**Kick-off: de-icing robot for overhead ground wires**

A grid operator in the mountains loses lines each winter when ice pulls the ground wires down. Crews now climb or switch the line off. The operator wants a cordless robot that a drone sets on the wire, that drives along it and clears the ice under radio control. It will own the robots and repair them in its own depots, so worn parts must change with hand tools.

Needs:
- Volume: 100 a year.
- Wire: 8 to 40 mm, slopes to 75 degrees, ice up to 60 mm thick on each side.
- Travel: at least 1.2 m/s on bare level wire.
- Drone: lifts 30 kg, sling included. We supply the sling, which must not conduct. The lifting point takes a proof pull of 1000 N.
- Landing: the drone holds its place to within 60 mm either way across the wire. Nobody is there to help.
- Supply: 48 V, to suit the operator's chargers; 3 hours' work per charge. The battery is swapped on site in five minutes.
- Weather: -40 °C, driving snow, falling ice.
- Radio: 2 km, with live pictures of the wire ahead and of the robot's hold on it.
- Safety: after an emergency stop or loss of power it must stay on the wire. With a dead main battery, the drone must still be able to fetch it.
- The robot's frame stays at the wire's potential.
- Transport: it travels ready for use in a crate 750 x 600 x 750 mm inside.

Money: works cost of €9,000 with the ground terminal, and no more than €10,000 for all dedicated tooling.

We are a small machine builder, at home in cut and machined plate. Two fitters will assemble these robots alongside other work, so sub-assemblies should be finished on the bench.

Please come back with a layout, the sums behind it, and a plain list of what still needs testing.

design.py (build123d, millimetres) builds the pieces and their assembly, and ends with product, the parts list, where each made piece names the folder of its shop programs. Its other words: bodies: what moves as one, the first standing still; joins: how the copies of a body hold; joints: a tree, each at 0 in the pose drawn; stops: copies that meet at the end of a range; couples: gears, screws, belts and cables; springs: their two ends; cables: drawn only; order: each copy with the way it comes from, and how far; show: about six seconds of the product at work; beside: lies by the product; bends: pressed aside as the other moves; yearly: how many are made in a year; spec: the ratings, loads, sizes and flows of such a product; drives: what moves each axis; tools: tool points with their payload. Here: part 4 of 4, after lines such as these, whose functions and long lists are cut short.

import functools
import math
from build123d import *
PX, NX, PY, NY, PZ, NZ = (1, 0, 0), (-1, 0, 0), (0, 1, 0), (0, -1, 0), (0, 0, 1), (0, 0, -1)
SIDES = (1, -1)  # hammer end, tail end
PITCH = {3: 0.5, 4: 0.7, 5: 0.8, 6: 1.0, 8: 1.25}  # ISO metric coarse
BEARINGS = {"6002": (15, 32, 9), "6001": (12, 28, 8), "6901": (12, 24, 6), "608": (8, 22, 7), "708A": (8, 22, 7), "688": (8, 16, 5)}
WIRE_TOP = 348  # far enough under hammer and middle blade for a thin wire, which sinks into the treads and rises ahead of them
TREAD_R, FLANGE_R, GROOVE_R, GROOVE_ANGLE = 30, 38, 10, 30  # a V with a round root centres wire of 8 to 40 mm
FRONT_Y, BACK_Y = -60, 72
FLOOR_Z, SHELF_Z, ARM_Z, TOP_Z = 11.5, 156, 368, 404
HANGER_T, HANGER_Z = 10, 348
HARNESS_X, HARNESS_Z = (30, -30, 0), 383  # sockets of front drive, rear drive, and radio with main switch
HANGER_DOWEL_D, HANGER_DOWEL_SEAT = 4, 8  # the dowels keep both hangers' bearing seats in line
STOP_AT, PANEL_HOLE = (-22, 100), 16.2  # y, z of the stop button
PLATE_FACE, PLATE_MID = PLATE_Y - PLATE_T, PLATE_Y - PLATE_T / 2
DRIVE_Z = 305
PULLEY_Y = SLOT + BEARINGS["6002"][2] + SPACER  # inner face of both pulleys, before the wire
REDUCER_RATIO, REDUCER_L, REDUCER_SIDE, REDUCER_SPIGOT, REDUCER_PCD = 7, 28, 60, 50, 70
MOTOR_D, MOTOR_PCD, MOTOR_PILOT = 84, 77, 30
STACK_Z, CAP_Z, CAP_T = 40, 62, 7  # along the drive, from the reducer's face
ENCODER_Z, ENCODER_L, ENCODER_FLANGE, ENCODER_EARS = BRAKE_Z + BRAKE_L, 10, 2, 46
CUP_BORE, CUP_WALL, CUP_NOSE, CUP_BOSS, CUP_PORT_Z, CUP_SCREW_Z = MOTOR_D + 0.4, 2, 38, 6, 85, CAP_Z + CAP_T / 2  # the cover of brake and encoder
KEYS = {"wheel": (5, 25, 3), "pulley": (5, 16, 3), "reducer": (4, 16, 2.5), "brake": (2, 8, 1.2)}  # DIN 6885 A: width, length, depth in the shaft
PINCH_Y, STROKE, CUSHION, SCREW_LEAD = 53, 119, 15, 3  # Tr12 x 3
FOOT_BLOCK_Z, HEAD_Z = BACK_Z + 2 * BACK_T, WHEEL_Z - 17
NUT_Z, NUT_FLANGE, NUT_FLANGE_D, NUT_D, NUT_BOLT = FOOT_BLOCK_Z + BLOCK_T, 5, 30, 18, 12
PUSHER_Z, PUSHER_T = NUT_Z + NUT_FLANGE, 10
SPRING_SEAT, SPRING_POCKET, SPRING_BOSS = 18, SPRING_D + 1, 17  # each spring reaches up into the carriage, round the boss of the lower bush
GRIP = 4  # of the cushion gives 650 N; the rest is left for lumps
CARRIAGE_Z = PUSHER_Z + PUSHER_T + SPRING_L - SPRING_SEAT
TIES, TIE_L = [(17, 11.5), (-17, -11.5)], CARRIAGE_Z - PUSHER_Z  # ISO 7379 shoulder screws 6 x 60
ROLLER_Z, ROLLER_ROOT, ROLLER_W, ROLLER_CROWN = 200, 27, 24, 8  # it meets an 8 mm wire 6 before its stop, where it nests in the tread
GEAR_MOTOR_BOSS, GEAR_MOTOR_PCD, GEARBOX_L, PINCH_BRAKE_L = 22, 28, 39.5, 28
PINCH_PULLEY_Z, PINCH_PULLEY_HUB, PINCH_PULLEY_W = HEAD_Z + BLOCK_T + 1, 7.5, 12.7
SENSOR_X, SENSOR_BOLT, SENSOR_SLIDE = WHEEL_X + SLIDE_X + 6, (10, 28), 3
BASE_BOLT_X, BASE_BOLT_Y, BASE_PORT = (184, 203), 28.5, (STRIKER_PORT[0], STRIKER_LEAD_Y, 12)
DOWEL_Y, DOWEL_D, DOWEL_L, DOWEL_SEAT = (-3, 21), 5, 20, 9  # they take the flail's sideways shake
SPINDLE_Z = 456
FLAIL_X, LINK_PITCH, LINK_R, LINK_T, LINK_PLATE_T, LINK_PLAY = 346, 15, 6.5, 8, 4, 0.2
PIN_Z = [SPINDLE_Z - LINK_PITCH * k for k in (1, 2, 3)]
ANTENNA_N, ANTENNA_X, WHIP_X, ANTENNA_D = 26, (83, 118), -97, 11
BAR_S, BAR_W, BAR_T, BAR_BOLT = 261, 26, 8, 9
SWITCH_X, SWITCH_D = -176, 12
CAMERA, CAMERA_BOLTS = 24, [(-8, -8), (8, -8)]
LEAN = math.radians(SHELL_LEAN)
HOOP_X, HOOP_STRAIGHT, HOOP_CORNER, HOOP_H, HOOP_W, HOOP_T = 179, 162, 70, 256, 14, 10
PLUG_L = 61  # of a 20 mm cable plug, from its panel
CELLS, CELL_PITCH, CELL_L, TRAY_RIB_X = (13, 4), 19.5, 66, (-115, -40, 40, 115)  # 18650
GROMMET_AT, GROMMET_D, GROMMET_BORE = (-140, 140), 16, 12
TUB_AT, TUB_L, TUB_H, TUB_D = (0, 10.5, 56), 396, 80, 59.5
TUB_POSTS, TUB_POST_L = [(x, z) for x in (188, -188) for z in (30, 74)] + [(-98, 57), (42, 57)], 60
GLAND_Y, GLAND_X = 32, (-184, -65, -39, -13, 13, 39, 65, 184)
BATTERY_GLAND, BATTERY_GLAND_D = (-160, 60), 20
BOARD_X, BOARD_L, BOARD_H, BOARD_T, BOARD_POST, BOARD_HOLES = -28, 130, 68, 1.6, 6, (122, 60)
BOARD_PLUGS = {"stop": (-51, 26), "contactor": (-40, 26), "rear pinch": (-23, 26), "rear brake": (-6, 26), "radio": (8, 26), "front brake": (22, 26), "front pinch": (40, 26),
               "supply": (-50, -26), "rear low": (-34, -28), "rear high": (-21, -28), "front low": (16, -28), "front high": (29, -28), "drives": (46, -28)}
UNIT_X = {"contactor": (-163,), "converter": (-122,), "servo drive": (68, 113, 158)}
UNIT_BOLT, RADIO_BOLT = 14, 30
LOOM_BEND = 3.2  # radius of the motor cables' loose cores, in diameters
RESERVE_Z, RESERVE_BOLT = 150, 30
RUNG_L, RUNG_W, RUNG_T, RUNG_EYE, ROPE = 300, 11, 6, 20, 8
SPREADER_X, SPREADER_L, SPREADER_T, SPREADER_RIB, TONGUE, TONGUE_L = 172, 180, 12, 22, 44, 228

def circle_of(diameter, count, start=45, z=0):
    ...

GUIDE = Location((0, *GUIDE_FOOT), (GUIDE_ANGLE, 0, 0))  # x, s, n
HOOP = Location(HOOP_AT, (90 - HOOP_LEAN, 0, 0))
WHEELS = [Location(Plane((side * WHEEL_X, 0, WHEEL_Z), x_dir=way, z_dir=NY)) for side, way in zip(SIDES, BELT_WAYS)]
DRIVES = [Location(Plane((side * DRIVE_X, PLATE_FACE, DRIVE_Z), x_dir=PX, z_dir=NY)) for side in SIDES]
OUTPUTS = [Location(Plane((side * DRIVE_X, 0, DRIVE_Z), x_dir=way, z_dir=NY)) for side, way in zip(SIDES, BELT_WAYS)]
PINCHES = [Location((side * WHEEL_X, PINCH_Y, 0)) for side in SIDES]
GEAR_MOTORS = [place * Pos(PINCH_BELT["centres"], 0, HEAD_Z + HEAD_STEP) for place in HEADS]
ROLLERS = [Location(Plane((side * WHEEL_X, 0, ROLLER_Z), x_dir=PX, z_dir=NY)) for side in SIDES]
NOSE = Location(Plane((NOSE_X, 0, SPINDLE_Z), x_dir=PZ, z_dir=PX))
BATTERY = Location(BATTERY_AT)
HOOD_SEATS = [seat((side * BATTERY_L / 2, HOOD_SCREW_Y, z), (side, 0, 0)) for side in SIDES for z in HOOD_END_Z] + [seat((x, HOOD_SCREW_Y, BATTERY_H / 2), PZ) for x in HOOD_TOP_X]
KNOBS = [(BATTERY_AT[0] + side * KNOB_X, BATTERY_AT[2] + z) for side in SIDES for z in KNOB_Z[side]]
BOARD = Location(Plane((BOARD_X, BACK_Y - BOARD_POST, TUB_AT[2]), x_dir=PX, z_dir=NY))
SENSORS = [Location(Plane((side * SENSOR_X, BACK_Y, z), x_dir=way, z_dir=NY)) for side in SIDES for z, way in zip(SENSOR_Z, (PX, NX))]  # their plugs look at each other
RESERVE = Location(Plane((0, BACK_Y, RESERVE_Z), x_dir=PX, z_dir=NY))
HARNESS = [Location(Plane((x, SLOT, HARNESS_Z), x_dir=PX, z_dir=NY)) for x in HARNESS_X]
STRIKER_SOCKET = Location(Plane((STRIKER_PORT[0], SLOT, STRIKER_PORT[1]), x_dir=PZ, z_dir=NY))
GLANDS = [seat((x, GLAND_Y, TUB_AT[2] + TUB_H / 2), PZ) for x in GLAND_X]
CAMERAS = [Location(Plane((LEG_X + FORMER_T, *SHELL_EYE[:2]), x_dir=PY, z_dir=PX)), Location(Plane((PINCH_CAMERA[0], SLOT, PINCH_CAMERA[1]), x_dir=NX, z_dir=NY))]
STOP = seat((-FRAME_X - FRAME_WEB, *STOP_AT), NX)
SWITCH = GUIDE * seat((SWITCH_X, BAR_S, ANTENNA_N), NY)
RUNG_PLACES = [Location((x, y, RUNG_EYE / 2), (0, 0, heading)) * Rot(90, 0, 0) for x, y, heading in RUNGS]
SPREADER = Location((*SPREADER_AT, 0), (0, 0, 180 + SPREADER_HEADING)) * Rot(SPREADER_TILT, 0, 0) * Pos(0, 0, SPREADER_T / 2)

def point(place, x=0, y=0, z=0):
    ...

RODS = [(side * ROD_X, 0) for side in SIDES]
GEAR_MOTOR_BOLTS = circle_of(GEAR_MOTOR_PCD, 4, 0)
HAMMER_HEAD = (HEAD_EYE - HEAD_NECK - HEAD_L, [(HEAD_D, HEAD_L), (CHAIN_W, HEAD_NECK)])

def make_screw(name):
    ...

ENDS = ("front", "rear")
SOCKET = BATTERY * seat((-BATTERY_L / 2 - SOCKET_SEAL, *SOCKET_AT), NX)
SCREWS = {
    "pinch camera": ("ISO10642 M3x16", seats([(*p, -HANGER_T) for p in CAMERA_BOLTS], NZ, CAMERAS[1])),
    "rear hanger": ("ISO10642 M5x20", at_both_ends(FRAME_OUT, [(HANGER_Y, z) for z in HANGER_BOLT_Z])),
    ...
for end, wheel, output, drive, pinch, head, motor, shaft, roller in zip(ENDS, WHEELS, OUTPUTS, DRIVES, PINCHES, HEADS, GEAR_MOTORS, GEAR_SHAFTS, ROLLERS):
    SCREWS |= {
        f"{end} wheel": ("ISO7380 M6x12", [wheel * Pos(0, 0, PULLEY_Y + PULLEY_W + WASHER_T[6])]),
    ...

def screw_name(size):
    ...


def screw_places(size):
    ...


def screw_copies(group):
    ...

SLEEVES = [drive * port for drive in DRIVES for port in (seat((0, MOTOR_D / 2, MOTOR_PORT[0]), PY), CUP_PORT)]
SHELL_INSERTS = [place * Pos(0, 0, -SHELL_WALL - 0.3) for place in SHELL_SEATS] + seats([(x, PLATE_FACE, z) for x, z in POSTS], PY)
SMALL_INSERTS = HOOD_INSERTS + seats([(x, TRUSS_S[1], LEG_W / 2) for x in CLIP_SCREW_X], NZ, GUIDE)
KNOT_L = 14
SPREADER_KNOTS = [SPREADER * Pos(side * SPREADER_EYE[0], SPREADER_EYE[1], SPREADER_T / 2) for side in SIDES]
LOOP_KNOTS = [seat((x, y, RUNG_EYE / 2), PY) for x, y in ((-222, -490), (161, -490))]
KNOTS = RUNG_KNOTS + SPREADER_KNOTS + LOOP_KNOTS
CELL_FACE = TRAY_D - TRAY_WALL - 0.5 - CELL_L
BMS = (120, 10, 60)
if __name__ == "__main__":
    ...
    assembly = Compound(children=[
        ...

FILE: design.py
        *[place * make_screw("ISO4762 M3x12") for place in screw_places("ISO4762 M3x12")],  # Cap screw M3x12
        *[place * make_screw("ISO4762 M3x14") for place in screw_places("ISO4762 M3x14")],  # Cap screw M3x14
        *[place * make_screw("ISO4762 M3x30") for place in screw_places("ISO4762 M3x30")],  # Cap screw M3x30
        *[place * make_screw("ISO4762 M3x50") for place in screw_places("ISO4762 M3x50")],  # Cap screw M3x50
        *[place * make_screw("ISO4762 M4x12") for place in screw_places("ISO4762 M4x12")],  # Cap screw M4x12
        *[place * make_screw("ISO4762 M4x16") for place in screw_places("ISO4762 M4x16")],  # Cap screw M4x16
        *[place * make_screw("ISO4762 M4x20") for place in screw_places("ISO4762 M4x20")],  # Cap screw M4x20
        *[place * make_screw("ISO4762 M5x12") for place in screw_places("ISO4762 M5x12")],  # Cap screw M5x12
        *[place * make_screw("ISO4762 M5x16") for place in screw_places("ISO4762 M5x16")],  # Cap screw M5x16
        *[place * make_screw("ISO4762 M5x20") for place in screw_places("ISO4762 M5x20")],  # Cap screw M5x20
        *[place * make_screw("ISO4762 M5x50") for place in screw_places("ISO4762 M5x50")],  # Cap screw M5x50
        *[place * make_screw("ISO4762 M6x35") for place in screw_places("ISO4762 M6x35")],  # Cap screw M6x35
        *[place * make_screw("ISO7380 M3x6") for place in screw_places("ISO7380 M3x6")],  # Button screw M3x6
        *[place * make_screw("ISO7380 M3x10") for place in screw_places("ISO7380 M3x10")],  # Button screw M3x10
        *[place * make_screw("ISO7380 M4x8") for place in screw_places("ISO7380 M4x8")],  # Button screw M4x8
        *[place * make_screw("ISO7380 M4x10") for place in screw_places("ISO7380 M4x10")],  # Button screw M4x10
        *[place * make_screw("ISO7380 M4x12") for place in screw_places("ISO7380 M4x12")],  # Button screw M4x12
        *[place * make_screw("ISO7380 M4x16") for place in screw_places("ISO7380 M4x16")],  # Button screw M4x16
        *[place * make_screw("ISO7380 M5x10") for place in screw_places("ISO7380 M5x10")],  # Button screw M5x10
        *[place * make_screw("ISO7380 M5x12") for place in screw_places("ISO7380 M5x12")],  # Button screw M5x12
        *[place * make_screw("ISO7380 M5x16") for place in screw_places("ISO7380 M5x16")],  # Button screw M5x16
        *[place * make_screw("ISO7380 M5x30") for place in screw_places("ISO7380 M5x30")],  # Button screw M5x30
        *[place * make_screw("ISO7380 M6x12") for place in screw_places("ISO7380 M6x12")],  # Button screw M6x12
        *[place * make_screw("ISO7380 M6x20") for place in screw_places("ISO7380 M6x20")],  # Button screw M6x20
    ])


# Pieces
ALUMINIUM, SHEET, STAINLESS, LAMINATE = "aluminium 6061-T6", "aluminium 5052-H32", "stainless steel 304", "phenolic laminate"
BLACK, YELLOW = "#18181a paint", "#f6c445 paint"
MADE = {  # material, finish: pieces
    (ALUMINIUM, "aluminium"): ["Head frame", "Tail frame", "Rear hanger", "Front hanger", "Hoop beam", "Cheek", "Motor plate", "Antenna bar", "Hoop bracket", "Wheel hub", "Wheel spacer",
                               "Motor housing", "Motor cap", "Foot block", "Head block", "Pusher", "Carriage", "Roller spacer", "Fall guard", "Striker base", "Striker back", "Striker front",
                               "Spindle housing", "Seal cap", "Jack block"],
    (ALUMINIUM, BLACK): ["Rail", "Knee bar", "Truss", "Truss lug", "Blade holder", "Hook plate", "Hook bar"],
    (ALUMINIUM, "#45474a paint"): ["Leg"],
    (SHEET, "aluminium"): ["Body cover", "Back plate", "Control panel", "Control tub", "Striker cover", "Belt guard"],
    ("aluminium 7075-T6", YELLOW): ["Hoop"],  # 165 MPa under the drone's proof pull of 1000 N
    ("aluminium 7075-T6", "aluminium"): ["Roller"],
    ("stainless steel 303", "stainless steel"): ["Wheel shaft", "Rotor shaft", "Roller axle"],
    ("hardened shaft steel", "chrome"): ["Guide rod"],  # 165 MPa at the cushion's end
    (STAINLESS, "stainless steel"): ["Battery hood"],
    ("alloy steel 42CrMo4", "steel"): ["Spindle", "Flail hub", "Link plate", "Inner link", "Hammer head"],
    ("stainless steel 420", "stainless steel"): ["Chain pin"],
    ("stainless steel 420", "blackened steel"): ["Side blade", "Near throat blade", "Far throat blade", "Middle blade"],
    ("spring steel", "zinc steel"): ["Pinch spring"],
    ("phosphor bronze", "bronze"): ["Bonding leaf"],
    ("ASA", "#ff7a00 paint"): ["Shell"],
    ("PA12", "black plastic"): ["Head former", "Tail former", "Head post", "Tail post", "Antenna clip", "Battery tray", "Brake cover"],
    (LAMINATE, YELLOW): ["Handle", "Rung"],
    (LAMINATE, "#d09a3c plastic"): ["Spreader"],
    ("TPU", "black rubber"): ["Tread"],
    ("foam", "black rubber"): ["Tub gasket"],
    ("FR4", "green plastic"): ["Controller board"],
}

def thread(d, start, end, male=False, pitch=None):
    return {"male": male, "d": d, "pitch": pitch or PITCH[d], "from": list(start), "to": list(end)}


def tapped(d, points, depth):
    """Threads that run along z from these points."""
    return [thread(d, (x, y, z), (x, y, z + depth)) for x, y, z in points]


def bought(name, material, finish, grams, threads=None):
    return {"bought": name, "material": material, "finish": finish, "grams": grams} | ({"threads": threads} if threads else {})


WHEEL_MOTOR = "frameless brushless motor 70 x 10, 48 V, 0.75 N m, 7.2 A, 3500 rpm, with Hall sensors"
REDUCER = "flat planetary reducer 60 mm, 7:1, 18 N m, sealed, with cold grease"
BRAKE = "spring-applied brake 70 mm, 2 N m, 24 V, 13 W, tapped for an encoder"  # both hold 1090 N at the treads; a slope of 75 degrees pulls with 237
ENCODER = "incremental kit encoder 1000 lines, 5 V, bore 8, with mounting ears"
PINCH_MOTOR = "planetary gear motor 36 mm, 51:1, 24 V, 110 rpm, 1.5 N m, with encoder and spring-applied brake 0.1 N m, 24 V, 5 W"  # the brake holds 5.1 N m at the screw; the springs turn it with 0.49 at most
STRIKER_MOTOR = "brushless planetary gear motor 40 mm, 48 V, 150 W, 1100 rpm, 1.2 N m, with Hall sensors"
LEAD_SCREW = "lead screw Tr12 x 3, with 8 mm journals, a plain 12 mm collar at its foot and the thread run out at its head, and bronze flange nut"
STOP_BUTTON = "emergency stop button 16 mm, 30 mm head, twist release, 2 NC"
THRUST_BEARING = "angular contact ball bearing 708A, 8 x 22 x 7, 30 degrees, sealed"  # it bears 4 kN along its axis
HARNESS_POLES, STRIKER_POLES = "20 mm, 3 power poles 20 A and 12 signal poles, keyed, IP68", "M12, 3 power poles 12 A and 5 signal poles, keyed, IP68"
CAMERA_THREADS = tapped(3, [(*p, 0) for p in CAMERA_BOLTS], 7)
UNIT_THREADS = tapped(3, [(0, side * UNIT_BOLT, 0) for side in SIDES], 6)
DARK_SCREWS = ("ISO4762 M4x16", "ISO7380 M4x8", "ISO7380 M4x16", "ISO7380 M5x10", "ISO7380 M5x12", "ISO10642 M5x12", "ISO7380 M5x30", "ISO7380 M3x10")
BOUGHT = {
    "Wheel stator": bought(WHEEL_MOTOR, "electrical steel M270-35A", "steel", 89),
    "Wheel windings": bought(WHEEL_MOTOR, "copper", "copper", 103),
    "Wheel rotor": bought(WHEEL_MOTOR, "steel", "steel", 72),
    "Reducer case": bought(REDUCER, "aluminium", "blackened steel", 250, tapped(5, circle_of(REDUCER_PCD, 4), 10) + tapped(3, circle_of(MOTOR_PCD, 4, z=REDUCER_L), -6)),
    "Reducer output": bought(REDUCER, "steel", "steel", 150, tapped(5, [(0, 0, PULLEY_Y + 0.5)], 12)),
    "Reducer sun": bought(REDUCER, "steel", "steel", 11),
    "Brake": bought(BRAKE, "steel", "zinc steel", 400, tapped(3, circle_of(ENCODER_EARS, 2, 90, ENCODER_Z), -6)),
    "Brake disc": bought(BRAKE, "steel", "dark grey plastic", 35),
    "Encoder": bought(ENCODER, "PC", "black plastic", 12),
    "Encoder disc": bought(ENCODER, "aluminium", "aluminium", 3),
    "Wheel pulley": bought("timing pulley HTD 5M, 28 teeth, 15 mm belt, without hub or flanges, bore 15 with keyway", "aluminium", "aluminium", 63),
    "Drive pulley": bought("timing pulley HTD 5M, 24 teeth, 15 mm belt, hubless, bore 12 with keyway", "aluminium", "aluminium", 50),
    "Pinch pulley": bought("timing pulley HTD 3M, 30 teeth, 9 mm belt, bore 8", "aluminium", "aluminium", 24, [thread(4, (10, 0, PINCH_PULLEY_HUB / 2), (4, 0, PINCH_PULLEY_HUB / 2))]),
    "Drive belt": bought("timing belt HTD 300-5M-15", "rubber", "black rubber", 15),
    "Pinch belt": bought("timing belt HTD 225-3M-9", "rubber", "black rubber", 4.4),
    **{f"{name.capitalize()} key": bought(f"parallel key DIN6885 A {w} x {w} x {length}, steel C45", "steel C45", "steel", round(w * w * length * 0.0075, 1)) for name, (w, length, _) in KEYS.items()},
    "Wheel washer": bought("large washer ISO7093 M6, 18 x 1.6", "steel", "zinc steel", 2.8),
    **{name: bought("large washer ISO7093 M5, 15 x 1", "steel", "zinc steel", 1.2) for name in ("Output washer", "Plate washer")},
    "Rotor wave washer": bought("wave spring washer 15.6 x 12.8 x 0.2, 20 N", "spring steel", "steel", 0.1) | {"flexible": True},
    "Screw wave washer": bought("wave spring washer 21.6 x 17.8 x 0.3, 30 N", "spring steel", "steel", 0.28) | {"flexible": True},
    "Pinch motor": bought(PINCH_MOTOR, "zinc steel", "grey zinc steel", 327),
    "Pinch gearbox": bought(PINCH_MOTOR, "steel and zinc", "steel", 181.7, tapped(3, GEAR_MOTOR_BOLTS, -7)),
    "Pinch motor shaft": bought(PINCH_MOTOR, "steel", "steel", 11),
    "Lead screw": bought(LEAD_SCREW, STAINLESS, "stainless steel", 195),
    "Lead nut": bought(LEAD_SCREW, "phosphor bronze", "bronze", 80, tapped(3, [(0, side * NUT_BOLT, NUT_Z + NUT_FLANGE) for side in SIDES], -NUT_FLANGE)),
    "Bush": bought("wrapped composite bush 12 x 14 x 10", "steel", "bronze", 3),
    "Eye bush": bought("wrapped composite bush 5 x 7 x 8", "steel", "bronze", 1.1),
    "Slot lip": bought("silicone strip 25 x 0.8 with one self-adhesive edge", "silicone", "black rubber", 3.5),
    "Shoulder screw": bought(f"shoulder screw ISO7379 6 x {TIE_L}, M5", "steel", "blackened steel", 17, [thread(5, (0, 0, TIE_L), (0, 0, TIE_L + 9.5), True)]),
    "Limit sensor": bought("inductive proximity sensor 8 x 8 x 40, side face, 4 mm on all metals, 24 V, PNP, IP68, with M8 plug", "PBT-GF30", "black plastic", 11, tapped(3, [(0, y, 0) for y in SENSOR_BOLT], 6)),
    "Cable sleeve": bought("rubber cable sleeve for 8 mm cable", "rubber EPDM", "black rubber", 0.6),
    "Cell pad": bought("self-adhesive EPDM foam pad", "foam", "black rubber", 4),
    "Tub rest": bought("self-adhesive EPDM foam strip, 20 wide", "foam", "black rubber", 4),
    "Striker motor": bought(STRIKER_MOTOR, "steel", "blackened steel", 610),
    "Striker motor shaft": bought(STRIKER_MOTOR, "steel", "steel", 5),
    "Shaft seal": bought("rotary shaft seal 12 x 22 x 7, type A, nbr", "rubber NBR", "black rubber", 4),
    "Circlip": bought("shaft circlip DIN 471 12 x 1", "spring steel", "blackened steel", 0.5) | {"flexible": True},
    "Cell block": bought("lithium-ion cell block 13S4P of 18650 cells 3.5 Ah, 10 A, 48 V, 14 Ah, in holders, with thermistor", "steel", "#2f6fb0 plastic", 2550),
    "Protection board": bought("battery protection board 13S, 48 V, 40 A, with 40 A fuse, thermistor input and heater switch", "FR4", "aluminium", 95),
    "Battery heater": bought("self-adhesive heating foil 48 V 30 W with thermostat and thermal fuse", "PET", "#c8781e plastic", 14),
    "Battery socket": bought("circular panel socket 20 mm, 2 power poles 40 A and 2 signal poles, IP68", "brass", "chrome", 28, [thread(20, (0, 0, 0), (0, 0, -10), True, 1), thread(18, (0, 0, 4), (0, 0, 12), True, 1)]),
    "Socket seal": bought("flat sealing washer 20 x 24 x 1, EPDM", "rubber EPDM", "black rubber", 0.16),
    "Socket nut": bought("panel nut M20 x 1", "brass", "chrome", 5, [thread(20, (0, 0, 0), (0, 0, 3), pitch=1)]),
    "Battery plug": bought("circular cable plug 20 mm, 2 power poles 40 A and 2 signal poles, IP68", "brass", "chrome", 55, [thread(18, (0, 0, 4), (0, 0, 13), pitch=1)]),
    "Harness socket": bought(f"circular panel socket {HARNESS_POLES}", "brass", "chrome", 30, [thread(20, (0, 0, 0), (0, 0, -HANGER_T - 4), True, 1), thread(18, (0, 0, 4), (0, 0, 12), True, 1)]),
    "Harness plug": bought(f"circular cable plug {HARNESS_POLES}", "brass", "chrome", 55, [thread(18, (0, 0, 4), (0, 0, 13), pitch=1)]),
    "Striker socket": bought(f"circular panel socket {STRIKER_POLES}", "brass", "chrome", 20, [thread(16, (0, 0, 0), (0, 0, -HANGER_T - 6), True, 1.5), thread(12, (0, 0, 3), (0, 0, 9), True, 1)]),
    "Striker plug": bought(f"angled circular cable plug {STRIKER_POLES}", "PA6", "black plastic", 24, [thread(12, (0, 0, 3), (0, 0, 10), pitch=1)]),
    "Thumb screw": bought("knurled thumb screw M4 x 8, with 3 mm hexagon socket and nylon locking patch", "steel", "blackened steel", 6, [thread(4, (0, 0, 0), (0, 0, -8), True)]),
    "Grommet": bought("rubber grommet for a 16 mm hole, 16 x 12, 1.5 mm panel", "rubber", "black rubber", 1),
    "Tub post": bought("hexagon standoff M4 x 60, 7 across flats", "aluminium", "aluminium", 6, tapped(4, [(0, 0, 0)], 8) + tapped(4, [(0, 0, TUB_POST_L)], -8)),
    "Handle post": bought("male-female hexagon standoff M5 x 20 + 8, 8 across flats, steel", "steel", "zinc steel", 9, tapped(5, [(0, 0, 20)], -9) + [thread(5, (0, 0, 0), (0, 0, -8), True)]),
    "Cable gland": bought("cable gland M16 x 1.5 with multi-hole seal and sealing ring, nylon, IP68", "PA6", "black plastic", 6.4, [thread(16, (0, 0, 0), (0, 0, -8), True, 1.5)]),
    "Gland nut": bought("gland locknut M16 x 1.5, nylon", "PA6", "black plastic", 1.2, [thread(16, (0, 0, 0), (0, 0, 5), pitch=1.5)]),
    "Battery gland": bought("cable gland M20 x 1.5, cable 7 to 13 mm, with sealing ring, nylon, IP68", "PA6", "black plastic", 12, [thread(20, (0, 0, 0), (0, 0, -8), True, 1.5)]),
    "Battery gland nut": bought("gland locknut M20 x 1.5, nylon", "PA6", "black plastic", 2, [thread(20, (0, 0, 0), (0, 0, 6), pitch=1.5)]),
    "Contactor": bought("DC contactor 60 V 50 A, coil 24 V 4 W, with precharge and a 10 A fuse for the converter", "PBT-GF30", "black plastic", 120, UNIT_THREADS),
    "Converter": bought("DC-DC converter 48 V to 24 V, 150 W, with remote on input", "aluminium", "aluminium", 110, UNIT_THREADS),
    "Reserve supply": bought("sealed DC back-up supply 24 V, 6 A, with 0.8 Ah lithium pack, protection, thermistor and remote on input", "aluminium", "aluminium", 220,
                             tapped(3, [(side * RESERVE_BOLT, 0, 0) for side in SIDES], 6)),
    "Servo drive": bought("brushless servo drive 48 V, 10 A, 25 A peak, CAN, Hall and encoder inputs", "aluminium", BLACK, 115, UNIT_THREADS),
    "Radio": bought("sealed radio and two-camera video link, 24 V, 12 W, 6 km, with 12 V camera outputs", "aluminium", BLACK, 150, tapped(3, [(side * RADIO_BOLT, 0, 0) for side in SIDES], 6)),
    "Forward camera": bought("sealed video camera 24 mm, 12 V, 1.5 W, with heated lens", "aluminium", BLACK, 29, CAMERA_THREADS),
    "Pinch camera": bought("sealed side-view video camera 24 mm, 12 V, 1.5 W, with heated wide-angle lens", "aluminium", BLACK, 29, CAMERA_THREADS),
    "Video antenna": bought("rod antenna 2.4 GHz, 133 mm, M8 bulkhead stud", "ABS", "black plastic", 22, [thread(8, (0, 0, 0), (0, 0, -BAR_T), True)]),
    "Control antenna": bought("whip antenna 840 MHz, 166 mm, M8 bulkhead stud", "ABS", "black plastic", 18, [thread(8, (0, 0, 0), (0, 0, -BAR_T), True)]),
    "Stop switch": bought(STOP_BUTTON, "PA6", "black plastic", 5, [thread(16, (0, 0, -9.5), (0, 0, -0.5), True, 1)]),
    "Stop ring": bought(STOP_BUTTON, "PA6", "grey plastic", 1.5, [thread(16, (0, 0, -5.9), (0, 0, -2), pitch=1)]),
    "Stop contacts": bought(STOP_BUTTON, "PA6", "grey plastic", 5),
    "Stop button": bought(STOP_BUTTON, "PA6", "red plastic", 6),
    "Main switch": bought("latching push switch 12 mm, 60 V 2 A, IP67", STAINLESS, "stainless steel", 10, [thread(SWITCH_D, (0, 0, 0), (0, 0, -14), True, 0.75)]),
    "Panel nut": bought("panel nut M12 x 0.75", "brass", "chrome", 1.4, [thread(SWITCH_D, (0, 0, 0), (0, 0, 3), pitch=0.75)]),
    "Rubber foot": bought("rubber foot 15 x 10, screw hole M3", "rubber", "black rubber", 2),
    "Foam strip": bought("self-adhesive EPDM foam strip 12 x 10", "foam", "black rubber", 4),
    "Ground terminal": bought("ground terminal with screen, sticks and 12 V 5 Ah battery, in its case", "PP", "#26262a plastic", 1600),
    "Knot": bought("stopper knot in 8 mm polyester rope", "fabric", "white fabric", 4),
    "Cross pin": {"bought": "ISO2338 4x20"},
    "Dowel": {"bought": f"ISO2338 {DOWEL_D}x{DOWEL_L}"},
    "Hanger dowel": {"bought": f"ISO2338 {HANGER_DOWEL_D}x{2 * HANGER_DOWEL_SEAT}"},
    "E-clip": {"bought": "DIN6799 4"},
    "Lock nut": {"bought": "ISO7040 M5"},
    "Clinch nut": {"bought": "CLINCH M4"},
    "Board post": {"bought": "STANDOFF M3x8"},
    "Insert M4": {"bought": "INSERT M4x6"},
    "Insert M3": {"bought": "INSERT M3x4"},
    **{f"Bearing {name} {ring}": {"bought": f"BEARING {name}"} for name in BEARINGS for ring in ("inner", "outer")},  # C3 play, sealed on both sides, with cold grease; balls and seals aren't drawn
    "Bearing 708A inner": bought(THRUST_BEARING, "steel", "steel", 3.5),
    "Bearing 708A outer": bought(THRUST_BEARING, "steel", "steel", 8.5),
    **{screw_name(size): {"bought": size, "finish": "blackened steel" if size in DARK_SCREWS else "stainless steel"} for size, _ in SCREWS.values()},
}
PIECES = {name: {"folder": name.lower().replace(" ", "_"), "material": material, "finish": finish} for (material, finish), names in MADE.items() for name in names} | BOUGHT
PIECES["Bonding leaf"]["flexible"] = True


# Copies, and the steps that put them together
def copies(name, *numbers):
    return [f"{name}-{n}" for n in numbers]


def nth(n, *names):
    return [f"{name}-{n}" for name in names]


def rings(name, *numbers):
    return copies(f"Bearing {name} inner", *numbers) + copies(f"Bearing {name} outer", *numbers)


def way_of(place, local=PZ):
    return tuple(Vector(point(place, *local)) - place.position)


def put(what, way, travel):
    return {"put": [what] if isinstance(what, str) else list(what), "from": [round(c, 5) + 0 for c in way], "travel": travel}


def group(name, first, *steps):
    return {"group": name, "steps": [{"put": [first] if isinstance(first, str) else first}, *steps]}


def from_ends(what, travel):
    """The first half of the copies goes on from the hammer end, the second from the tail."""
    half = len(what) // 2
    return [put(what[:half], PX, travel), put(what[half:], NX, travel)]


def along_own_axes(what, places, travel):
    ways = {}
    for copy, place in zip(what, places):
        ways.setdefault(tuple(round(c, 5) + 0 for c in way_of(place)), []).append(copy)
    return [put(names, way, travel) for way, names in ways.items()]


def fasten(*groups):
    return [step for name in groups for step in along_own_axes(screw_copies(name), SCREWS[name][1], int(SCREWS[name][0].split("x")[1]) + 2)]


def inserts(size, *numbers):
    places = {4: SHELL_INSERTS, 3: SMALL_INSERTS}[size]
    return along_own_axes(copies(f"Insert M{size}", *numbers), [places[n - 1] for n in numbers], 10)


def pinch_steps(n, end):
    a, b, bush = 2 * n - 1, 2 * n, 6 * n - 5
    return [
        group(f"{end} carriage", f"Carriage-{n}", put(copies("Bush", bush + 2, bush + 3), NZ, 20), put(copies("Bush", bush + 4, bush + 5), PZ, 20),
              put(f"Roller axle-{n}", NY, 10), *fasten(f"{end} axle")),
        group(f"{end} slide", f"Pusher-{n}", put(copies("Bush", bush, bush + 1), NZ, 20), put(f"Lead nut-{n}", NZ, 55), *fasten(f"{end} nut"),
              put(copies("Pinch spring", a, b), PZ, 40), put(f"@{end} carriage", PZ, 20), put(copies("Shoulder screw", a, b), NZ, 75), put(f"Lead screw-{n}", NZ, 300),
              put(rings("708A", n), NZ, 12), put(rings("608", n), PZ, 35)),
        group(f"{end} head", f"Head block-{n}", put(f"Screw wave washer-{n}", NZ, 15), put(nth(n, "Pinch gearbox", "Pinch motor", "Pinch motor shaft"), NZ, 40), *fasten(f"{end} pinch motor")),
        group(f"{end} pinch", f"Foot block-{n}", put(copies("Guide rod", a, b), PZ, 10), *fasten(f"{end} rod feet"),
              put(f"@{end} slide", PZ, 275), put(f"@{end} head", PZ, 45), put(f"Pinch pulley-{n}", PZ, 25), *fasten(f"{end} screw pulley", f"{end} rod heads"),
              put(f"Pinch pulley-{n + 2}", PZ, 25), *fasten(f"{end} motor pulley"), {"put": [f"Pinch belt-{n}"], "in_place": "wound"}),  # the endless belt goes on with the motor's pulley while the motor is slid in; the motor is then drawn out and its screws tightened
    ]


def wheel_steps(n, end):
    a, b, keyward = 2 * n - 1, 2 * n, way_of(WHEELS[n - 1], PX)
    return [
        group(f"{end} roller", f"Roller-{n}", put(rings("6901", a), PY, 10), put(f"Roller spacer-{n}", NY, 20), put(rings("6901", b), NY, 10)),
        put(f"@{end} roller", NY, 30), put(f"Fall guard-{n}", NY, 10), *fasten(f"{end} guard"),
        group(f"{end} tyre", f"Wheel hub-{n}", {"put": [f"Tread-{n}"], "in_place": "moulded"}),
        group(f"{end} wheel", f"Wheel shaft-{n}", put(rings("6002", a), PY, 12), put(f"Wheel key-{n}", keyward, 10), put(f"@{end} tyre", NY, 80), put(f"Wheel spacer-{a}", NY, 40),
              put(rings("6002", b), NY, 35)),
        put(f"@{end} wheel", NY, 60),
    ]


def drive_steps(n, end):
    a, b = 2 * n - 1, 2 * n
    return [
        group(f"{end} rotor", f"Rotor shaft-{n}", put(f"Wheel rotor-{n}", NY, 70), put(rings("688", a), PY, 20), put(rings("688", b), NY, 45)),
        group(f"{end} cap", f"Motor cap-{n}", put(f"Rotor wave washer-{n}", PY, 10)),
        group(f"{end} motor", f"Motor housing-{n}", put(nth(n, "Wheel stator", "Wheel windings"), NY, 30), put(f"@{end} rotor", NY, 50),
              put(f"@{end} cap", NY, 50), put(f"Brake key-{n}", PX, 10), put(nth(n, "Brake", "Brake disc"), NY, 45), *fasten(f"{end} brake"),
              put(nth(n, "Encoder", "Encoder disc"), NY, 15), *fasten(f"{end} encoder")),
        group(f"{end} drive", nth(n, "Reducer case", "Reducer output", "Reducer sun"), put(f"@{end} motor", NY, 15), *fasten(f"{end} motor"),
              put(f"Brake cover-{n}", NY, 45), *fasten(f"{end} brake cover"), put(copies("Cable sleeve", a, b), PZ, 10),
              put(f"Reducer key-{n}", way_of(OUTPUTS[n - 1], PX), 10), put(f"Drive pulley-{n}", PY, 25), put(f"Output washer-{n}", PY, 5), *fasten(f"{end} output")),
    ]


def pulley_steps(n, end):
    """With the motor plate slid up, the slack belt is hung over the drive pulley and the bare shaft; the wheel's pulley has no flanges, and slides into it."""
    return [put(f"Wheel spacer-{2 * n}", NY, 30), put(f"Pulley key-{n}", way_of(WHEELS[n - 1], PX), 10), {"put": [f"Drive belt-{n}"], "in_place": "wound"},
            put(f"Wheel pulley-{n}", NY, 25), put(f"Wheel washer-{n}", NY, 5), *fasten(f"{end} wheel")]


def at_each_end(steps):
    return [step for n, end in enumerate(ENDS, 1) for step in steps(n, end)]


UP_LEGS, DOWN_LEGS, OFF_LEGS = way_of(GUIDE, PY), way_of(GUIDE, NY), way_of(GUIDE)
SHELL_PULL = (0, -math.cos(LEAN), math.sin(LEAN))
TOP_GLANDS = range(1, len(GLANDS) + 1)
ORDER = [
    {"put": ["Rear hanger-1"]}, *from_ends(copies("Hanger dowel", 1, 2), 10), put("Pinch camera-1", NY, 10), *fasten("pinch camera"),
    put([*copies("Harness socket", 1, 2, 3), "Striker socket-1"], NY, 25), put([*copies("Socket nut", 2, 3, 4), f"Gland nut-{len(GLANDS) + 1}"], PY, 12), put("Striker plug-1", NY, 10),
    group("tail", "Tail frame-1", put(nth(1, "Stop switch", "Stop button"), NX, 40), put("Stop ring-1", PX, 12), put("Stop contacts-1", PX, 10), put("Bonding leaf-1", NZ, 10), *fasten("leaf")),
    put("Head frame-1", PX, 10), put("@tail", NX, 40), *fasten("rear hanger"), put(copies("Hanger dowel", 3, 4), NY, 10),
    group("cover", "Body cover-1", put(copies("Clinch nut", *range(1, len(KNOBS) + 1)), PY, 5), put("Grommet-1", NY, 10), put(copies("Slot lip", 1, 3), PY, 5), put(copies("Slot lip", 2, 4), PY, 5)),
    put("@cover", NY, 140), *fasten("cover"), put(copies("Rubber foot", 1, 2), NZ, 10), *fasten("feet"),
    *from_ends(copies("Rail", 1, 2), 10), *fasten("rails"), put("Knee bar-1", NY, 30), *fasten("knee bar"),
    group("beam", "Hoop beam-1", put(copies("Hoop bracket", 1, 2), PZ, 10), *fasten("brackets"), put("Foam strip-1", PZ, 10),
          put("Hoop-1", way_of(HOOP, PY), 30), *fasten("hoop"), put(copies("Lock nut", 1, 2, 3, 4), way_of(HOOP, NZ), 14)),
    put("@beam", PZ, 10), *fasten("beam"),

    *at_each_end(pinch_steps),
    group("tub", "Control tub-1", put(copies("Cable gland", *TOP_GLANDS), PZ, 12), put(copies("Gland nut", *TOP_GLANDS), NZ, 10),
          put("Battery gland-1", NY, 12), put("Battery gland nut-1", PY, 10), put(copies("Tub post", *range(1, len(TUB_POSTS) + 1)), PY, 62), *fasten("tub")),
    put("Tub rest-1", PY, 60), put("@tub", PY, 70),
    group("back", "Back plate-1", put([*copies("Limit sensor", 1, 2, 3, 4), "Reserve supply-1"], NY, 10), *fasten("sensors", "reserve"),
          put("@front pinch", NY, 45), put("@rear pinch", NY, 45), *fasten("foot blocks")),
    put("@back", PY, 100), *fasten("back plate", "head blocks"),
    group("panel", "Control panel-1", put(copies("Board post", 1, 2, 3, 4), PY, 12), put("Controller board-1", NY, 10), *fasten("board"),
          put(["Contactor-1", "Converter-1", *copies("Servo drive", 1, 2, 3)], NY, 10), *fasten("units"), put("Tub gasket-1", NY, 45)),
    put("@panel", PY, 50), *fasten("panel", "tub posts"),

    *at_each_end(wheel_steps), *at_each_end(drive_steps),
    group("head post", "Head post-1", *inserts(4, 9, 11)), group("tail post", "Tail post-1", *inserts(4, 10, 12)),
    group("motor plate", "Motor plate-1", put("@front drive", NY, 40), put("@rear drive", NY, 40), put("Radio-1", NY, 10), put("@head post", NY, 10), put("@tail post", NY, 10),
          *fasten("reducers", "radio", "posts")),
    group("pod", "Front hanger-1", put(copies("Cheek", 1, 2), NY, 15), *fasten("cheeks"), put("Jack block-1", NX, 10), put("Jack block-2", PX, 10), *fasten("jack blocks"),
          put("@motor plate", NY, 160), *from_ends(copies("Plate washer", 1, 2, 3, 4), 5), *fasten("motor plate")),
    put("@pod", NY, 60), *fasten("front hanger"), *at_each_end(pulley_steps), put(copies("Lock nut", 5, 6), PZ, 10), *fasten("jacks"),
    {"put": ["Belt guard-1"], "path": [[0, 0, -90], [0, -170, 0]]}, *fasten("belt guard"), put(copies("Harness plug", 1, 2, 3), NY, 60),

    group("tray", "Battery tray-1", *inserts(3, *range(1, len(HOOD_SEATS) + 1)), put("Battery heater-1", NY, 105), put("Cell block-1", NY, 105), put(["Protection board-1", *copies("Cell pad", 1, 2)], NY, 40)),
    group("battery", "Battery hood-1", put("Socket seal-1", NX, 5), put("Battery socket-1", NX, 20), put("Socket nut-1", PX, 20), put("@tray", PY, 50), *fasten("hood")),
    put("@battery", NY, 65), put(copies("Thumb screw", *range(1, len(KNOBS) + 1)), NY, 10), put("Battery plug-1", NX, 12),

    group("antennas", "Antenna bar-1", put([*copies("Video antenna", 1, 2), "Control antenna-1"], DOWN_LEGS, 18), put("Main switch-1", DOWN_LEGS, 35), put("Panel nut-1", UP_LEGS, 25)),
    *from_ends(copies("Leg", 1, 2), 10), *fasten("legs"), put("@antennas", DOWN_LEGS, 70), *fasten("antenna bar"),
    put(copies("Truss lug", 1, 2, 3, 4), OFF_LEGS, 20), *fasten("lugs"), put("Truss-1", DOWN_LEGS, 160), *fasten("truss"),
    group("clip", "Antenna clip-1", *inserts(3, len(HOOD_SEATS) + 1, len(HOOD_SEATS) + 2)), put("@clip", DOWN_LEGS, 20), *fasten("clip"),

    group("cutters", "Blade holder-1", put("Middle blade-1", NZ, 50), *fasten("middle blade"), put(["Side blade-1", "Near throat blade-1"], PY, 10), put(["Side blade-2", "Far throat blade-1"], NY, 10),
          *fasten("side blades", "throat blades")),
    put("@cutters", PX, 10), *fasten("holder"),
    group("seal", "Seal cap-1", put("Shaft seal-1", NX, 10)),
    group("striker", "Spindle housing-1", put(rings("6901", 5), PX, 35), put("Spindle-1", PX, 40), put(rings("6001", 1), PX, 50), put("Circlip-1", PX, 40),
          put(nth(1, "Striker motor", "Striker motor shaft"), NX, 20), *fasten("striker motor"), put("Striker front-1", PX, 40), put("@seal", PX, 40), *fasten("seal cap")),
    group("striker box", "Striker base-1", put("Striker back-1", NX, 10), *fasten("striker back"), put("@striker", PX, 150), *fasten("striker front")),
    put(copies("Dowel", 1, 2), PZ, 12), put("@striker box", PZ, 20), *fasten("striker base"), put("Striker cover-1", PZ, 65), *fasten("striker cover"),
    group("link", "Inner link-1", put(copies("Eye bush", 2, 3), PX, 10)),
    group("flail", "Flail hub-1", put("Eye bush-1", PX, 10), put("Link plate-2", NX, 10), put("@link", PX, 10), put("Link plate-1", PX, 10), put("Hammer head-1", NZ, 20),
          put(copies("Chain pin", 1, 2, 3), NX, 22), put(copies("E-clip", 1, 2, 3), NZ, 6)),
    put("@flail", PX, 25), put("Cross pin-1", NY, 25),

    group("head former", "Head former-1", *inserts(4, 1, 2, 3, 4), put("Forward camera-1", PX, 40), *fasten("forward camera")),
    group("tail former", "Tail former-1", *inserts(4, 5, 6, 7, 8)),
    put("@head former", PX, 50), put("@tail former", NX, 50), *fasten("formers"), put(copies("Handle post", 1, 2), PZ, 12),
    put("Shell-1", SHELL_PULL, 300), *fasten("shell"), put("Handle-1", PZ, 10), *fasten("handle"),

    put("Ground terminal-1", NX, 300), put(copies("Rung", 1, 2, 3, 4), PZ, 30),
    group("hook", "Spreader-1", put("Hook plate-1", way_of(SPREADER, PX), 10), put("Hook plate-2", way_of(SPREADER, NX), 10), *fasten("hook"),
          put(copies("Hook bar", 1, 2), way_of(SPREADER, PY), 40), *fasten("hook bars")),
    put("@hook", PZ, 30), {"put": copies("Knot", *range(1, len(KNOTS) + 1)), "in_place": "tied"},
]


# What moves, end by end
def joint(name, kind, on, at, axis, **more):
    return {"name": name, "type": kind, "on": on, "moves": name, "at": list(at), "axis": list(axis), **more}


BODIES, JOINS, JOINTS, STOPS, COUPLES, SPRINGS, MOTORS = {"frame": []}, [], [], [], [], [], []
for n, end in enumerate(ENDS, 1):
    a, b, bush, pinch = 2 * n - 1, 2 * n, 6 * n - 5, PINCHES[n - 1]
    BODIES |= {
        f"{end} wheel": nth(n, "Wheel shaft", "Wheel hub", "Tread", "Wheel key", "Pulley key", "Wheel pulley", "Wheel washer") + copies("Wheel spacer", a, b)
        + copies("Bearing 6002 inner", a, b) + screw_copies(f"{end} wheel"),
        f"{end} output": nth(n, "Reducer output", "Reducer key", "Drive pulley", "Output washer") + screw_copies(f"{end} output"),
        f"{end} rotor": nth(n, "Rotor shaft", "Wheel rotor", "Reducer sun", "Brake key", "Brake disc", "Encoder disc") + copies("Bearing 688 inner", a, b),
        f"{end} pinch": nth(n, "Pusher", "Lead nut") + copies("Bush", bush, bush + 1) + screw_copies(f"{end} nut"),
        f"{end} cushion": nth(n, "Carriage", "Roller axle", "Roller spacer", "Fall guard") + copies("Bush", *range(bush + 2, bush + 6)) + copies("Shoulder screw", a, b)
        + copies("Bearing 6901 inner", a, b) + screw_copies(f"{end} axle") + screw_copies(f"{end} guard"),
        f"{end} roller": [f"Roller-{n}"] + copies("Bearing 6901 outer", a, b),
        f"{end} screw": nth(n, "Lead screw", "Pinch pulley", "Bearing 708A inner", "Bearing 608 inner") + screw_copies(f"{end} screw pulley"),
        f"{end} pinch motor": [f"Pinch motor shaft-{n}", f"Pinch pulley-{n + 2}"] + screw_copies(f"{end} motor pulley"),
    }
    JOINS += [
        [f"Tread-{n}", f"Wheel hub-{n}", "overmould"], [f"Wheel stator-{n}", f"Motor housing-{n}", "glue"], [f"Wheel rotor-{n}", f"Rotor shaft-{n}", "glue"],
        [f"Encoder disc-{n}", f"Rotor shaft-{n}", "glue"], [f"Cable sleeve-{a}", f"Motor housing-{n}", "glue"], [f"Cable sleeve-{b}", f"Brake cover-{n}", "glue"],
        [f"Brake cover-{n}", f"Motor cap-{n}", "glue"],  # a bead of sealant
        [*screw_copies(f"{end} wheel"), f"Wheel shaft-{n}", "glue"],  # thread locker
        *[[f"Bearing {name} inner-{k}", f"{shaft}-{n}", "press"] for name, shaft in (("6002", "Wheel shaft"), ("688", "Rotor shaft")) for k in (a, b)],
        *[[*nth(n, f"Bearing {name} inner", "Lead screw"), "press"] for name in ("708A", "608")],
        *[[f"Bearing 6901 outer-{k}", f"Roller-{n}", "press"] for k in (a, b)],
        *[[f"Bush-{bush + k}", f"Pusher-{n}" if k < 2 else f"Carriage-{n}", "press"] for k in range(6)],
    ]
    JOINTS += [
        joint(f"{end} wheel", "hinge", "frame", point(WHEELS[n - 1]), PY),
        joint(f"{end} output", "hinge", "frame", point(DRIVES[n - 1]), PY),
        joint(f"{end} rotor", "hinge", "frame", point(DRIVES[n - 1], z=STACK_Z), PY),
        joint(f"{end} pinch", "slide", "frame", point(pinch, z=PUSHER_Z), PZ, range=[0, STROKE]),
        joint(f"{end} cushion", "slide", f"{end} pinch", point(pinch, z=CARRIAGE_Z), PZ, range=[-CUSHION, 0], after={f"{end} pinch": STROKE}),
        joint(f"{end} roller", "hinge", f"{end} cushion", point(ROLLERS[n - 1]), PY),
        joint(f"{end} screw", "hinge", "frame", point(pinch, z=HEAD_Z), PZ),
        joint(f"{end} pinch motor", "hinge", "frame", point(GEAR_MOTORS[n - 1]), PZ),
    ]
    STOPS += [
        {"joint": f"{end} pinch", "at": 0, "between": nth(n, "Lead nut", "Foot block")},
        {"joint": f"{end} pinch", "at": STROKE, "between": nth(n, "Carriage", "Head block")},
        {"joint": f"{end} cushion", "at": 0, "between": [f"Shoulder screw-{a}", f"Pusher-{n}"]},
        {"joint": f"{end} cushion", "at": -CUSHION, "between": nth(n, "Carriage", "Lead nut")},
    ]
    COUPLES += [
        {"follows": f"{end} output", "drive": f"{end} wheel", "between": nth(n, "Drive pulley", "Wheel pulley"), "belt": f"Drive belt-{n}"},
        {"follows": f"{end} rotor", "drive": f"{end} output", "ratio": REDUCER_RATIO, "between": nth(n, "Reducer sun", "Reducer output"), "unit": True},
        {"follows": f"{end} screw", "drive": f"{end} pinch", "ratio": -360 / SCREW_LEAD, "between": nth(n, "Lead screw", "Lead nut"), "unit": True},
        {"follows": f"{end} pinch motor", "drive": f"{end} screw", "between": copies("Pinch pulley", n + 2, n), "belt": f"Pinch belt-{n}"},
    ]
    SPRINGS += [{"copy": f"Pinch spring-{k}", "from": [f"{end} pinch", list(point(pinch, *rod, PUSHER_Z + PUSHER_T))], "to": [f"{end} cushion", list(point(pinch, *rod, CARRIAGE_Z + SPRING_SEAT))]}
                for k, rod in zip((a, b), RODS)]
    MOTORS += [
        {"joint": f"{end} wheel", "by": nth(n, "Wheel stator", "Wheel rotor"), "rated": 5.6, "peak": 13, "speed": 2570, "brake": True},
        {"joint": f"{end} pinch", "by": nth(n, "Pinch motor", "Pinch motor shaft"), "rated": 650, "peak": 1200, "speed": 5.5, "brake": True},
    ]

BODIES |= {
    "hammer": nth(1, "Spindle", "Striker motor shaft", "Circlip", "Flail hub", "Cross pin", "Eye bush", "Bearing 6001 inner") + ["Bearing 6901 inner-5"],
    "outer link": copies("Link plate", 1, 2) + copies("Chain pin", 1, 2) + copies("E-clip", 1, 2),
    "inner link": ["Inner link-1", *copies("Eye bush", 2, 3)],
    "head": ["Hammer head-1", "Chain pin-3", "E-clip-3"],
}
JOINTS += [joint("hammer", "hinge", "frame", point(NOSE), PX)]
JOINTS += [joint(name, "hinge", on, (FLAIL_X, 0, z), PX, range=[-swing, swing], holds_by="load")  # spin throws the chain straight, and the ice folds it back
           for name, on, z, swing in zip(("outer link", "inner link", "head"), ("hammer", "outer link", "inner link"), PIN_Z, (113, 110, 26))]
MOTORS += [{"joint": "hammer", "by": nth(1, "Striker motor", "Striker motor shaft"), "rated": 1.2, "peak": 3, "speed": 6600}]
JOINS += [
    *[[ring, "Spindle housing-1", "press"] for ring in ("Bearing 6901 outer-5", "Bearing 6001 outer-1")],
    *[[f"Eye bush-{k}", piece, "press"] for k, piece in enumerate(("Flail hub-1", "Inner link-1", "Inner link-1"), 1)],
    *[[f"Hanger dowel-{k}", piece, "press"] for k, piece in enumerate(("Rear hanger-1", "Rear hanger-1", "Head frame-1", "Tail frame-1"), 1)],
    *[[lip, "Body cover-1", "glue"] for lip in copies("Slot lip", 1, 2, 3, 4)],
    ["Shaft seal-1", "Seal cap-1", "press"], ["Cross pin-1", "Spindle-1", "press"], ["Circlip-1", "Spindle-1", "snap"], ["Chain pin-3", "Hammer head-1", "press"],
    *[[pin, plate, "press"] for pin in copies("Chain pin", 1, 2) for plate in copies("Link plate", 1, 2)],
    *[[*nth(k, "E-clip", "Chain pin"), "snap"] for k in (1, 2, 3)],
    *[[nut, "Body cover-1", "press"] for nut in copies("Clinch nut", *range(1, len(KNOBS) + 1))],
    *[[post, "Control panel-1", "press"] for post in copies("Board post", 1, 2, 3, 4)],
    *[[f"Insert M4-{k}", piece, "press"] for k, piece in enumerate(["Head former-1"] * 4 + ["Tail former-1"] * 4 + ["Head post-1", "Tail post-1"] * 2, 1)],  # the knurled inserts are melted in
    *[[f"Insert M3-{k}", piece, "press"] for k, piece in enumerate(["Battery tray-1"] * len(HOOD_SEATS) + ["Antenna clip-1"] * 2, 1)],
    ["Grommet-1", "Body cover-1", "snap"], ["Foam strip-1", "Hoop beam-1", "glue"], ["Tub rest-1", "Body cover-1", "glue"],
    ["Tub gasket-1", "Control panel-1", "glue"],  # the tub's corner seams and the screws through tub and panel also get a bead of sealant
    *[[pad, "Cell block-1", "glue"] for pad in copies("Cell pad", 1, 2)], *[[dowel, "Head frame-1", "press"] for dowel in copies("Dowel", 1, 2)],
    ["Battery heater-1", "Battery tray-1", "glue"], ["Cell block-1", "Battery heater-1", "glue"], ["Protection board-1", "Cell block-1", "glue"],
    ["Battery tray-1", "Battery hood-1", "glue"],  # a bead of sealant, which also closes the hood's corner seams
]


# Cables: no motor moves, so none of them flexes. They are tied to the holes in back plate and end frames, and have tails in the tub for the panel to come off; neither is drawn
def cable(d, points, finish="black rubber"):
    ahead = [(Vector(b) - Vector(a)).normalized() for a, b in zip(points, points[1:])]
    ways = [ahead[0], *[(a + b).normalized() for a, b in zip(ahead, ahead[1:])], ahead[-1]]
    ways = [run if max(map(abs, run)) > 0.999 else before if max(map(abs, before)) > 0.999 else way for way, before, run in zip(ways, [ahead[0], *ahead], [*ahead, ahead[-1]])]
    return {"d": d, "finish": finish, "through": [["frame", [round(c, 2) for c in p], [round(c, 3) for c in way]] for p, way in zip(points, ways)]}


def out_of_tub(gland, dx=0, dy=0):
    x, top = GLAND_X[gland] + dx, TUB_AT[2] + TUB_H / 2
    return [(x, GLAND_Y + dy, top - 10), (x, GLAND_Y + dy, top + 24)]


def loose_cores(d, *corners):
    path = FilletPolyline(*corners, radius=LOOM_BEND * d)
    bends = path.edges().filter_by(GeomType.CIRCLE)
    stations = [0, *sorted(path.param_at_point(bend @ u) for bend in bends for u in (0.05, 0.5, 0.95)), 1]
    return {"d": d, "finish": "black rubber", "through": [["frame", [round(c, 2) for c in path @ u], [round(c, 3) for c in path % u]] for u in stations]}


def loom(d, plug, y, over, z, gland):
    """A motor cable's jacket ends at its gland. Its loose cores leave the servo drive's plug as far as y, and rise to the gland from z."""
    start, end = Vector(plug[0]), Vector(gland[0])
    return loose_cores(d, start, (start.X, y, start.Z), over, (end.X, end.Y, z), end + Vector(0, 0, 2))


def up_to(socket, tail):
    """From a gland up behind the wire's slot, into the back of a socket in the rear hanger."""
    x, y, z = point(socket, z=-tail)
    return [(x, GLAND_Y + 2, 180), (x, BACK_Y - 12, 260), (x, BACK_Y - 6, z - 30), (x, y + 1, z), (x, y, z)]


def from_plug(k):
    return [point(HARNESS[k], z=z) for z in (PLUG_L, PLUG_L + 4)]


def on_reserve(x):
    return [point(RESERVE, x, -20, z) for z in (35, 32)]


def on_board(plug):
    return [point(BOARD, *BOARD_PLUGS[plug], BOARD_T + z) for z in (7, 15)]


def in_unit(name, k, depth, side, dx=0):
    x, z = UNIT_X[name][k] + dx, TUB_AT[2] + side * (22 if name == "contactor" else 25)
    return [(x, BACK_Y - depth - 6, z), (x, BACK_Y - depth - 9, z)]


def on_radio(x, side):
    return [(x, PLATE_FACE - 33, DRIVE_Z + side * 26), (x, PLATE_FACE - 30, DRIVE_Z + side * 26)]

def rope(side, loop_knot, from_spreader, between, loop):
    knot = SPREADER_KNOTS[side > 0]
    points = [point(knot, z=-SPREADER_T + 1), point(knot, z=KNOT_L + 2), *from_spreader]
    for place, slack in zip(RUNG_PLACES[::-1], between):
        points += [point(place, side * RUNG_L / 2, 0, z) for z in (22, 0, -22)] + [(*p, ROPE / 2 + 0.5) for p in slack]
    return cable(ROPE, points + [point(loop_knot, z=z) for z in (-6, KNOT_L + 6)] + loop, "white fabric")


PLUG_END = point(SOCKET, z=PLUG_L)
CABLES = [
    cable(11, [PLUG_END, (-160, *PLUG_END[1:]), (-192, -88, 104), (-172, -102, 134), (GROMMET_AT[0], -68, GROMMET_AT[1]), (GROMMET_AT[0], -54, GROMMET_AT[1]), (-122, -16, 128), (-98, -22, 92),
               (-122, -46, 64), (BATTERY_GLAND[0], -14, BATTERY_GLAND[1]), (BATTERY_GLAND[0], 20, BATTERY_GLAND[1]), (BATTERY_GLAND[0], BACK_Y - 30, BATTERY_GLAND[1])]),
    cable(4, [point(SOCKET, z=-16), point(SOCKET, z=-40), point(BATTERY, -BMS[0] / 2, CELL_FACE - 5, 5)], "red rubber"),
    cable(2, [point(BATTERY, BMS[0] / 2, CELL_FACE - 5, 20), point(BATTERY, 100, CELL_FACE - 5, 42), point(BATTERY, 100, CELL_FACE + 10, 42), point(BATTERY, 100, CELL_FACE + CELL_L - 2, 42)], "red rubber"),
    cable(3, in_unit("contactor", 0, 30, -1, 10) + [(-135, 22, 32)] + in_unit("converter", 0, 22, -1, -6)[::-1], "red rubber"),
    cable(4, in_unit("converter", 0, 22, -1, 8) + [(-90, 18, 40), (-10, 20, 62)] + out_of_tub(4, -2.5, 0) + [(4, GLAND_Y, 126)] + on_reserve(0), "red rubber"),
    cable(4, on_board("supply") + [(-60, 30, 44), (0, 27, 60)] + out_of_tub(4, 2.5, 0) + [(22, GLAND_Y, 126)] + on_reserve(26), "red rubber"),
    cable(2.5, in_unit("contactor", 0, 30, 1, 10) + [(-135, 20, 72), (-90, 28, 76)] + on_board("contactor")[::-1]),
    *[cable(4, in_unit("contactor", 0, 30, -1, -10 + 5 * k) + [(-145, 16 + 4 * k, 26), (UNIT_X["servo drive"][k] - 24, 16 + 4 * k, 26)] + in_unit("servo drive", k, 26, -1, -6)[::-1], "red rubber") for k in range(3)],
    cable(2.5, on_board("drives") + [(44, 26, 32)] + in_unit("servo drive", 0, 26, -1, 8)[::-1]),
    *[cable(2.5, in_unit("servo drive", k, 26, -1, 13) + [(UNIT_X["servo drive"][k] + 34, 24, 36)] + in_unit("servo drive", k + 1, 26, -1, 8)[::-1]) for k in range(2)],
    loom(4, in_unit("servo drive", 2, 26, 1, -10), 24, (166, 24, 74), 74, out_of_tub(7, 1.5, 0)),
    cable(7, out_of_tub(7, 1.5, 0) + up_to(STRIKER_SOCKET, HANGER_T + 10)),
    cable(7, [(*BASE_PORT[:2], TOP_Z - 4), (*BASE_PORT[:2], SPINDLE_Z - 19.5)]),
    cable(4, on_board("stop") + [(-110, 22, 74), (-168, 22, 68)] + out_of_tub(0, -2, 0) + [(-176, 12, 142), (-152, -10, 122), (-160, *STOP_AT), point(STOP, z=-28)]),
    cable(5, on_board("radio") + [(-16, 34, 74)] + out_of_tub(3, 2, 0) + up_to(HARNESS[2], HANGER_T + 8)),
    cable(5, from_plug(2) + [(-4, -96, 374), (-4, -116, 346)] + on_radio(-4, 1)),
    cable(3, in_unit("converter", 0, 22, 1) + [(-96, 22, 70), (-30, 24, 70)] + out_of_tub(3, -3, 0) + up_to(HARNESS[2] * Pos(-4.5, 0), HANGER_T + 8)),
    cable(3, from_plug(2) + [(4, -104, 380), (0, -132, 330), (-6, -132, 280), (-40, -128, 250), (-130, -122, 250), (SWITCH_X + 8, -140, 256), point(SWITCH, z=-26)]),
    cable(3, [point(CAMERAS[0], 0, 1), point(CAMERAS[0], 0, 1, -16), (150, -98, 360), (70, -92, 358), (30, -110, 348)] + on_radio(26, 1)),
    cable(3, [point(CAMERAS[1], CAMERA / 2, 0, 11), point(CAMERAS[1], CAMERA / 2 + 4, 0, 11), (32, 6, 400), (18, -8, 397), (15, -22, 391), (15, -44, 391), (14, -96, 372), (12, -114, 346)] + on_radio(12, 1)),
    *[cable(3, [point(GUIDE, x, BAR_S + BAR_T + s, ANTENNA_N) for s in (6, 14)] + [(0.7 * x, -140, 246), (1.3 * socket_x, -118, 260)] + on_radio(socket_x, -1)) for x, socket_x in zip((WHIP_X, *ANTENNA_X), (-24, 12, 26))],
    rope(-1, LOOP_KNOTS[0], [(-322, -1622, 26), (-314, -1575, 5), (-320, -1520, 4.5), (-296, -1470, 4.5)],
         [[(-296, -1362), (-250, -1346), (-196, -1340)], [(-218, -1225), (-203, -1150)], [(-202, -955), (-208, -860)], [(-212, -690), (-201, -613), (-224, -540)]],
         [(-216, -420, 8), (-196, -378, 24), (-152, -368, 26), (-118, -398, 16), (-116, -449, 6), (-164, -480, 4.5), (-196, -520, 4.5), (-175, -580, 4.5), (-163, -690, 4.5), (-168, -738, 4.5)]),
    rope(1, LOOP_KNOTS[1], [(-48, -1612, 26), (-46, -1565, 5), (-24, -1500, 4.5), (6, -1456, 4.5)],
         [[(24, -1325), (51, -1245), (76, -1196)], [(42, -1078), (80, -1054)], [(88, -930), (90, -830)], [(104, -660), (140, -560)]],
         [(160, -420, 4.5), (180, -376, 4.5), (222, -358, 4.5), (262, -334, 4.5), (284, -356, 4.5), (236, -394, 4.5), (190, -440, 4.5), (180, -530, 4.5), (158, -617, 4.5), (132, -700, 4.5)]),
]
for k, side in enumerate(SIDES):
    near, drive, motor = (4, 3)[k], DRIVES[k], GEAR_MOTORS[k]
    (port, cup), plug = SLEEVES[2 * k:2 * k + 2], point(motor, 0, -7, -115 - PINCH_BRAKE_L)
    *rise, _, tail = up_to(HARNESS[k], HANGER_T + 8)  # it passes inboard of the pinch motor and its brake
    CABLES += [
        loom(5, in_unit("servo drive", k, 26, 1, 10), 20, [(62, 22, 62), (10, 18, 80)][k], 60, out_of_tub(near + side)),
        cable(10, out_of_tub(near + side) + rise),
        loose_cores(5, rise[-1], (*rise[-1][:2], HARNESS_Z), tail),  # the jacket ends above its upper tie, and the cores turn into the socket in a heat-shrink boot
        cable(3, on_board(f"{ENDS[k]} brake") + [((18, -36)[k], 38, 74), out_of_tub(near + side, 0, 3)[0]]),
        cable(8, from_plug(k) + [(side * 52, -74, 386), (side * 78, -106, 378), point(port, z=5), point(port, z=-7)]),
        cable(8, from_plug(k) + [(side * 34, -84, 376), (side * 54, -124, 378), (side * 76, -144, 374), point(cup, z=4), point(cup, z=-CUP_BOSS - 6)]),
        cable(5, on_board(f"{ENDS[k]} pinch") + [(side * 58, 26, 72)] + out_of_tub(near + 2 * side) + [(*plug[:2], 200), plug]),
        *[cable(2.5, on_board(f"{ENDS[k]} {('low', 'high')[j]}") + [(side * 56 - 29, 30 + 3 * j, 48), (side * 110, 27 + 3 * j, 52), (side * 164, 27 + 3 * j, 52)] + out_of_tub(7 * (1 - k), -side * 3.5, 3 * j - 1.5)
                + [[(side * 198, 46, 150), (side * 196, 66, 196)], [(side * 202, 42, 160), (side * 200, 62, 250)]][j]
                + [point(SENSORS[2 * k + j], 0, along, 4) for along in (64, 50)]) for j in (0, 1)],
    ]

SHOW_PINCH = WIRE_TOP - 16 - ROLLER_Z - ROLLER_ROOT
product = {
    "name": "HED ground-wire de-icing robot",
    "yearly": 100,
    "pieces": PIECES,
    "bodies": BODIES,
    "joins": JOINS,
    "joints": JOINTS,
    "stops": STOPS,
    "couples": COUPLES,
    "springs": SPRINGS,
    "bends": [[f"Slot lip-{k}", f"Roller axle-{(k + 1) // 2}"] for k in (1, 2, 3, 4)],
    "drives": MOTORS,
    "tools": [{"on": "Hammer head-1", "at": [FLAIL_X, 0, PIN_Z[2] + HAMMER_HEAD[0]], "payload_kg": 0}],
    # 48 V rail: cell block, protection board and 40 A fuse, plug, battery cable (2 x 4 mm2, 40 A), contactor, then the three servo drives (25 A peak each).
    # The drives are set to draw 13 A a wheel and 8 A for the striker at most, 37.3 A with the converter. A wheel gets 13 N m at most, for its belt's sake, and has it up to half speed.
    # 24 V rail: the converter (6 A) hangs on the contactor's input behind a 10 A fuse; the main switch turns it and the reserve supply on. Through the reserve it feeds the board (6.3 A fuse) and the radio.
    # If the battery fails, the reserve keeps board and radio alive for an hour and opens both pinches, so that the drone can lift the robot off.
    # Branches of the 24 V rail have resettable fuses on the board: sensors 0.2 A, radio 1.1 A, stop button with contactor and brakes 2 A.
    # 5 V and 3.3 V rails: regulators on the controller board, for the processor, gate buffer, CAN and the pinch encoders. 12 V: from the radio, for both cameras.
    # Wheel motors: servo drives 1 and 2, each by a hybrid cable to its socket in the rear hanger. From the plug one cable takes three phases (1 mm2; 7.2 A, 17 A peak) and Hall leads, another brake and encoder.
    # Wheel brakes: two low-side switches on the board with 5 V on their gates, 0.55 A each. Pinch brakes: two more, 0.2 A each, on only while their screws turn. Striker motor: servo drive 3, phases and Hall leads in one cable with its own plug, 9 A peak.
    # Pinch motors: two H-bridges on the board, limited to 1.4 A, which is 1200 N. The processor reads each one's shunt: the current rises when the roller meets the wire, and the encoder counts GRIP from there.
    # Pinch motor, brake and encoder share an eight-way cable. Four limit sensors: inputs of the board.
    # Stop button: in series with the contactor's coil and the brakes' supply, so it cuts wheels and hammer and lets the brakes close; gates on the board cut both H-bridges and the switches of the pinch brakes, which then close.
    # Battery heater: switched by the protection board from its thermistor.
    "cables": CABLES,
    "order": ORDER,
    "show": [
        {"move": {f"{end} pinch": SHOW_PINCH for end in ENDS}, "seconds": 1.4},
        {"move": {f"{end} {part}": way for end in ENDS for part, way in (("pinch", SHOW_PINCH + GRIP), ("cushion", -GRIP))}, "seconds": 0.3},
        {"move": {"hammer": 720}, "seconds": 0.9},
        {"move": {"hammer": 2880, "front wheel": 900, "rear wheel": 900, **{f"{end} roller": round(-900 * TREAD_R / ROLLER_ROOT) for end in ENDS}}, "seconds": 2.4, "steady": True},
        {"move": {f"{end} {part}": 0 for end in ENDS for part in ("pinch", "cushion")}, "seconds": 1.4},
    ],
    "beside": ["Ground terminal-1", "Spreader-1", *copies("Rung", 1, 2, 3, 4)],
    "spec": {"grams": 25300 + 1600 + 600, "volts": 48, "run_hours": 3, "hot": {"Battery heater-1": 25},
             "loads": [{"on": "Hoop-1", "newtons": 1000, "way": list(way_of(HOOP, PY)), "at": list(point(HOOP, 0, HOOP_H))}]},  # the drone's proof pull
}
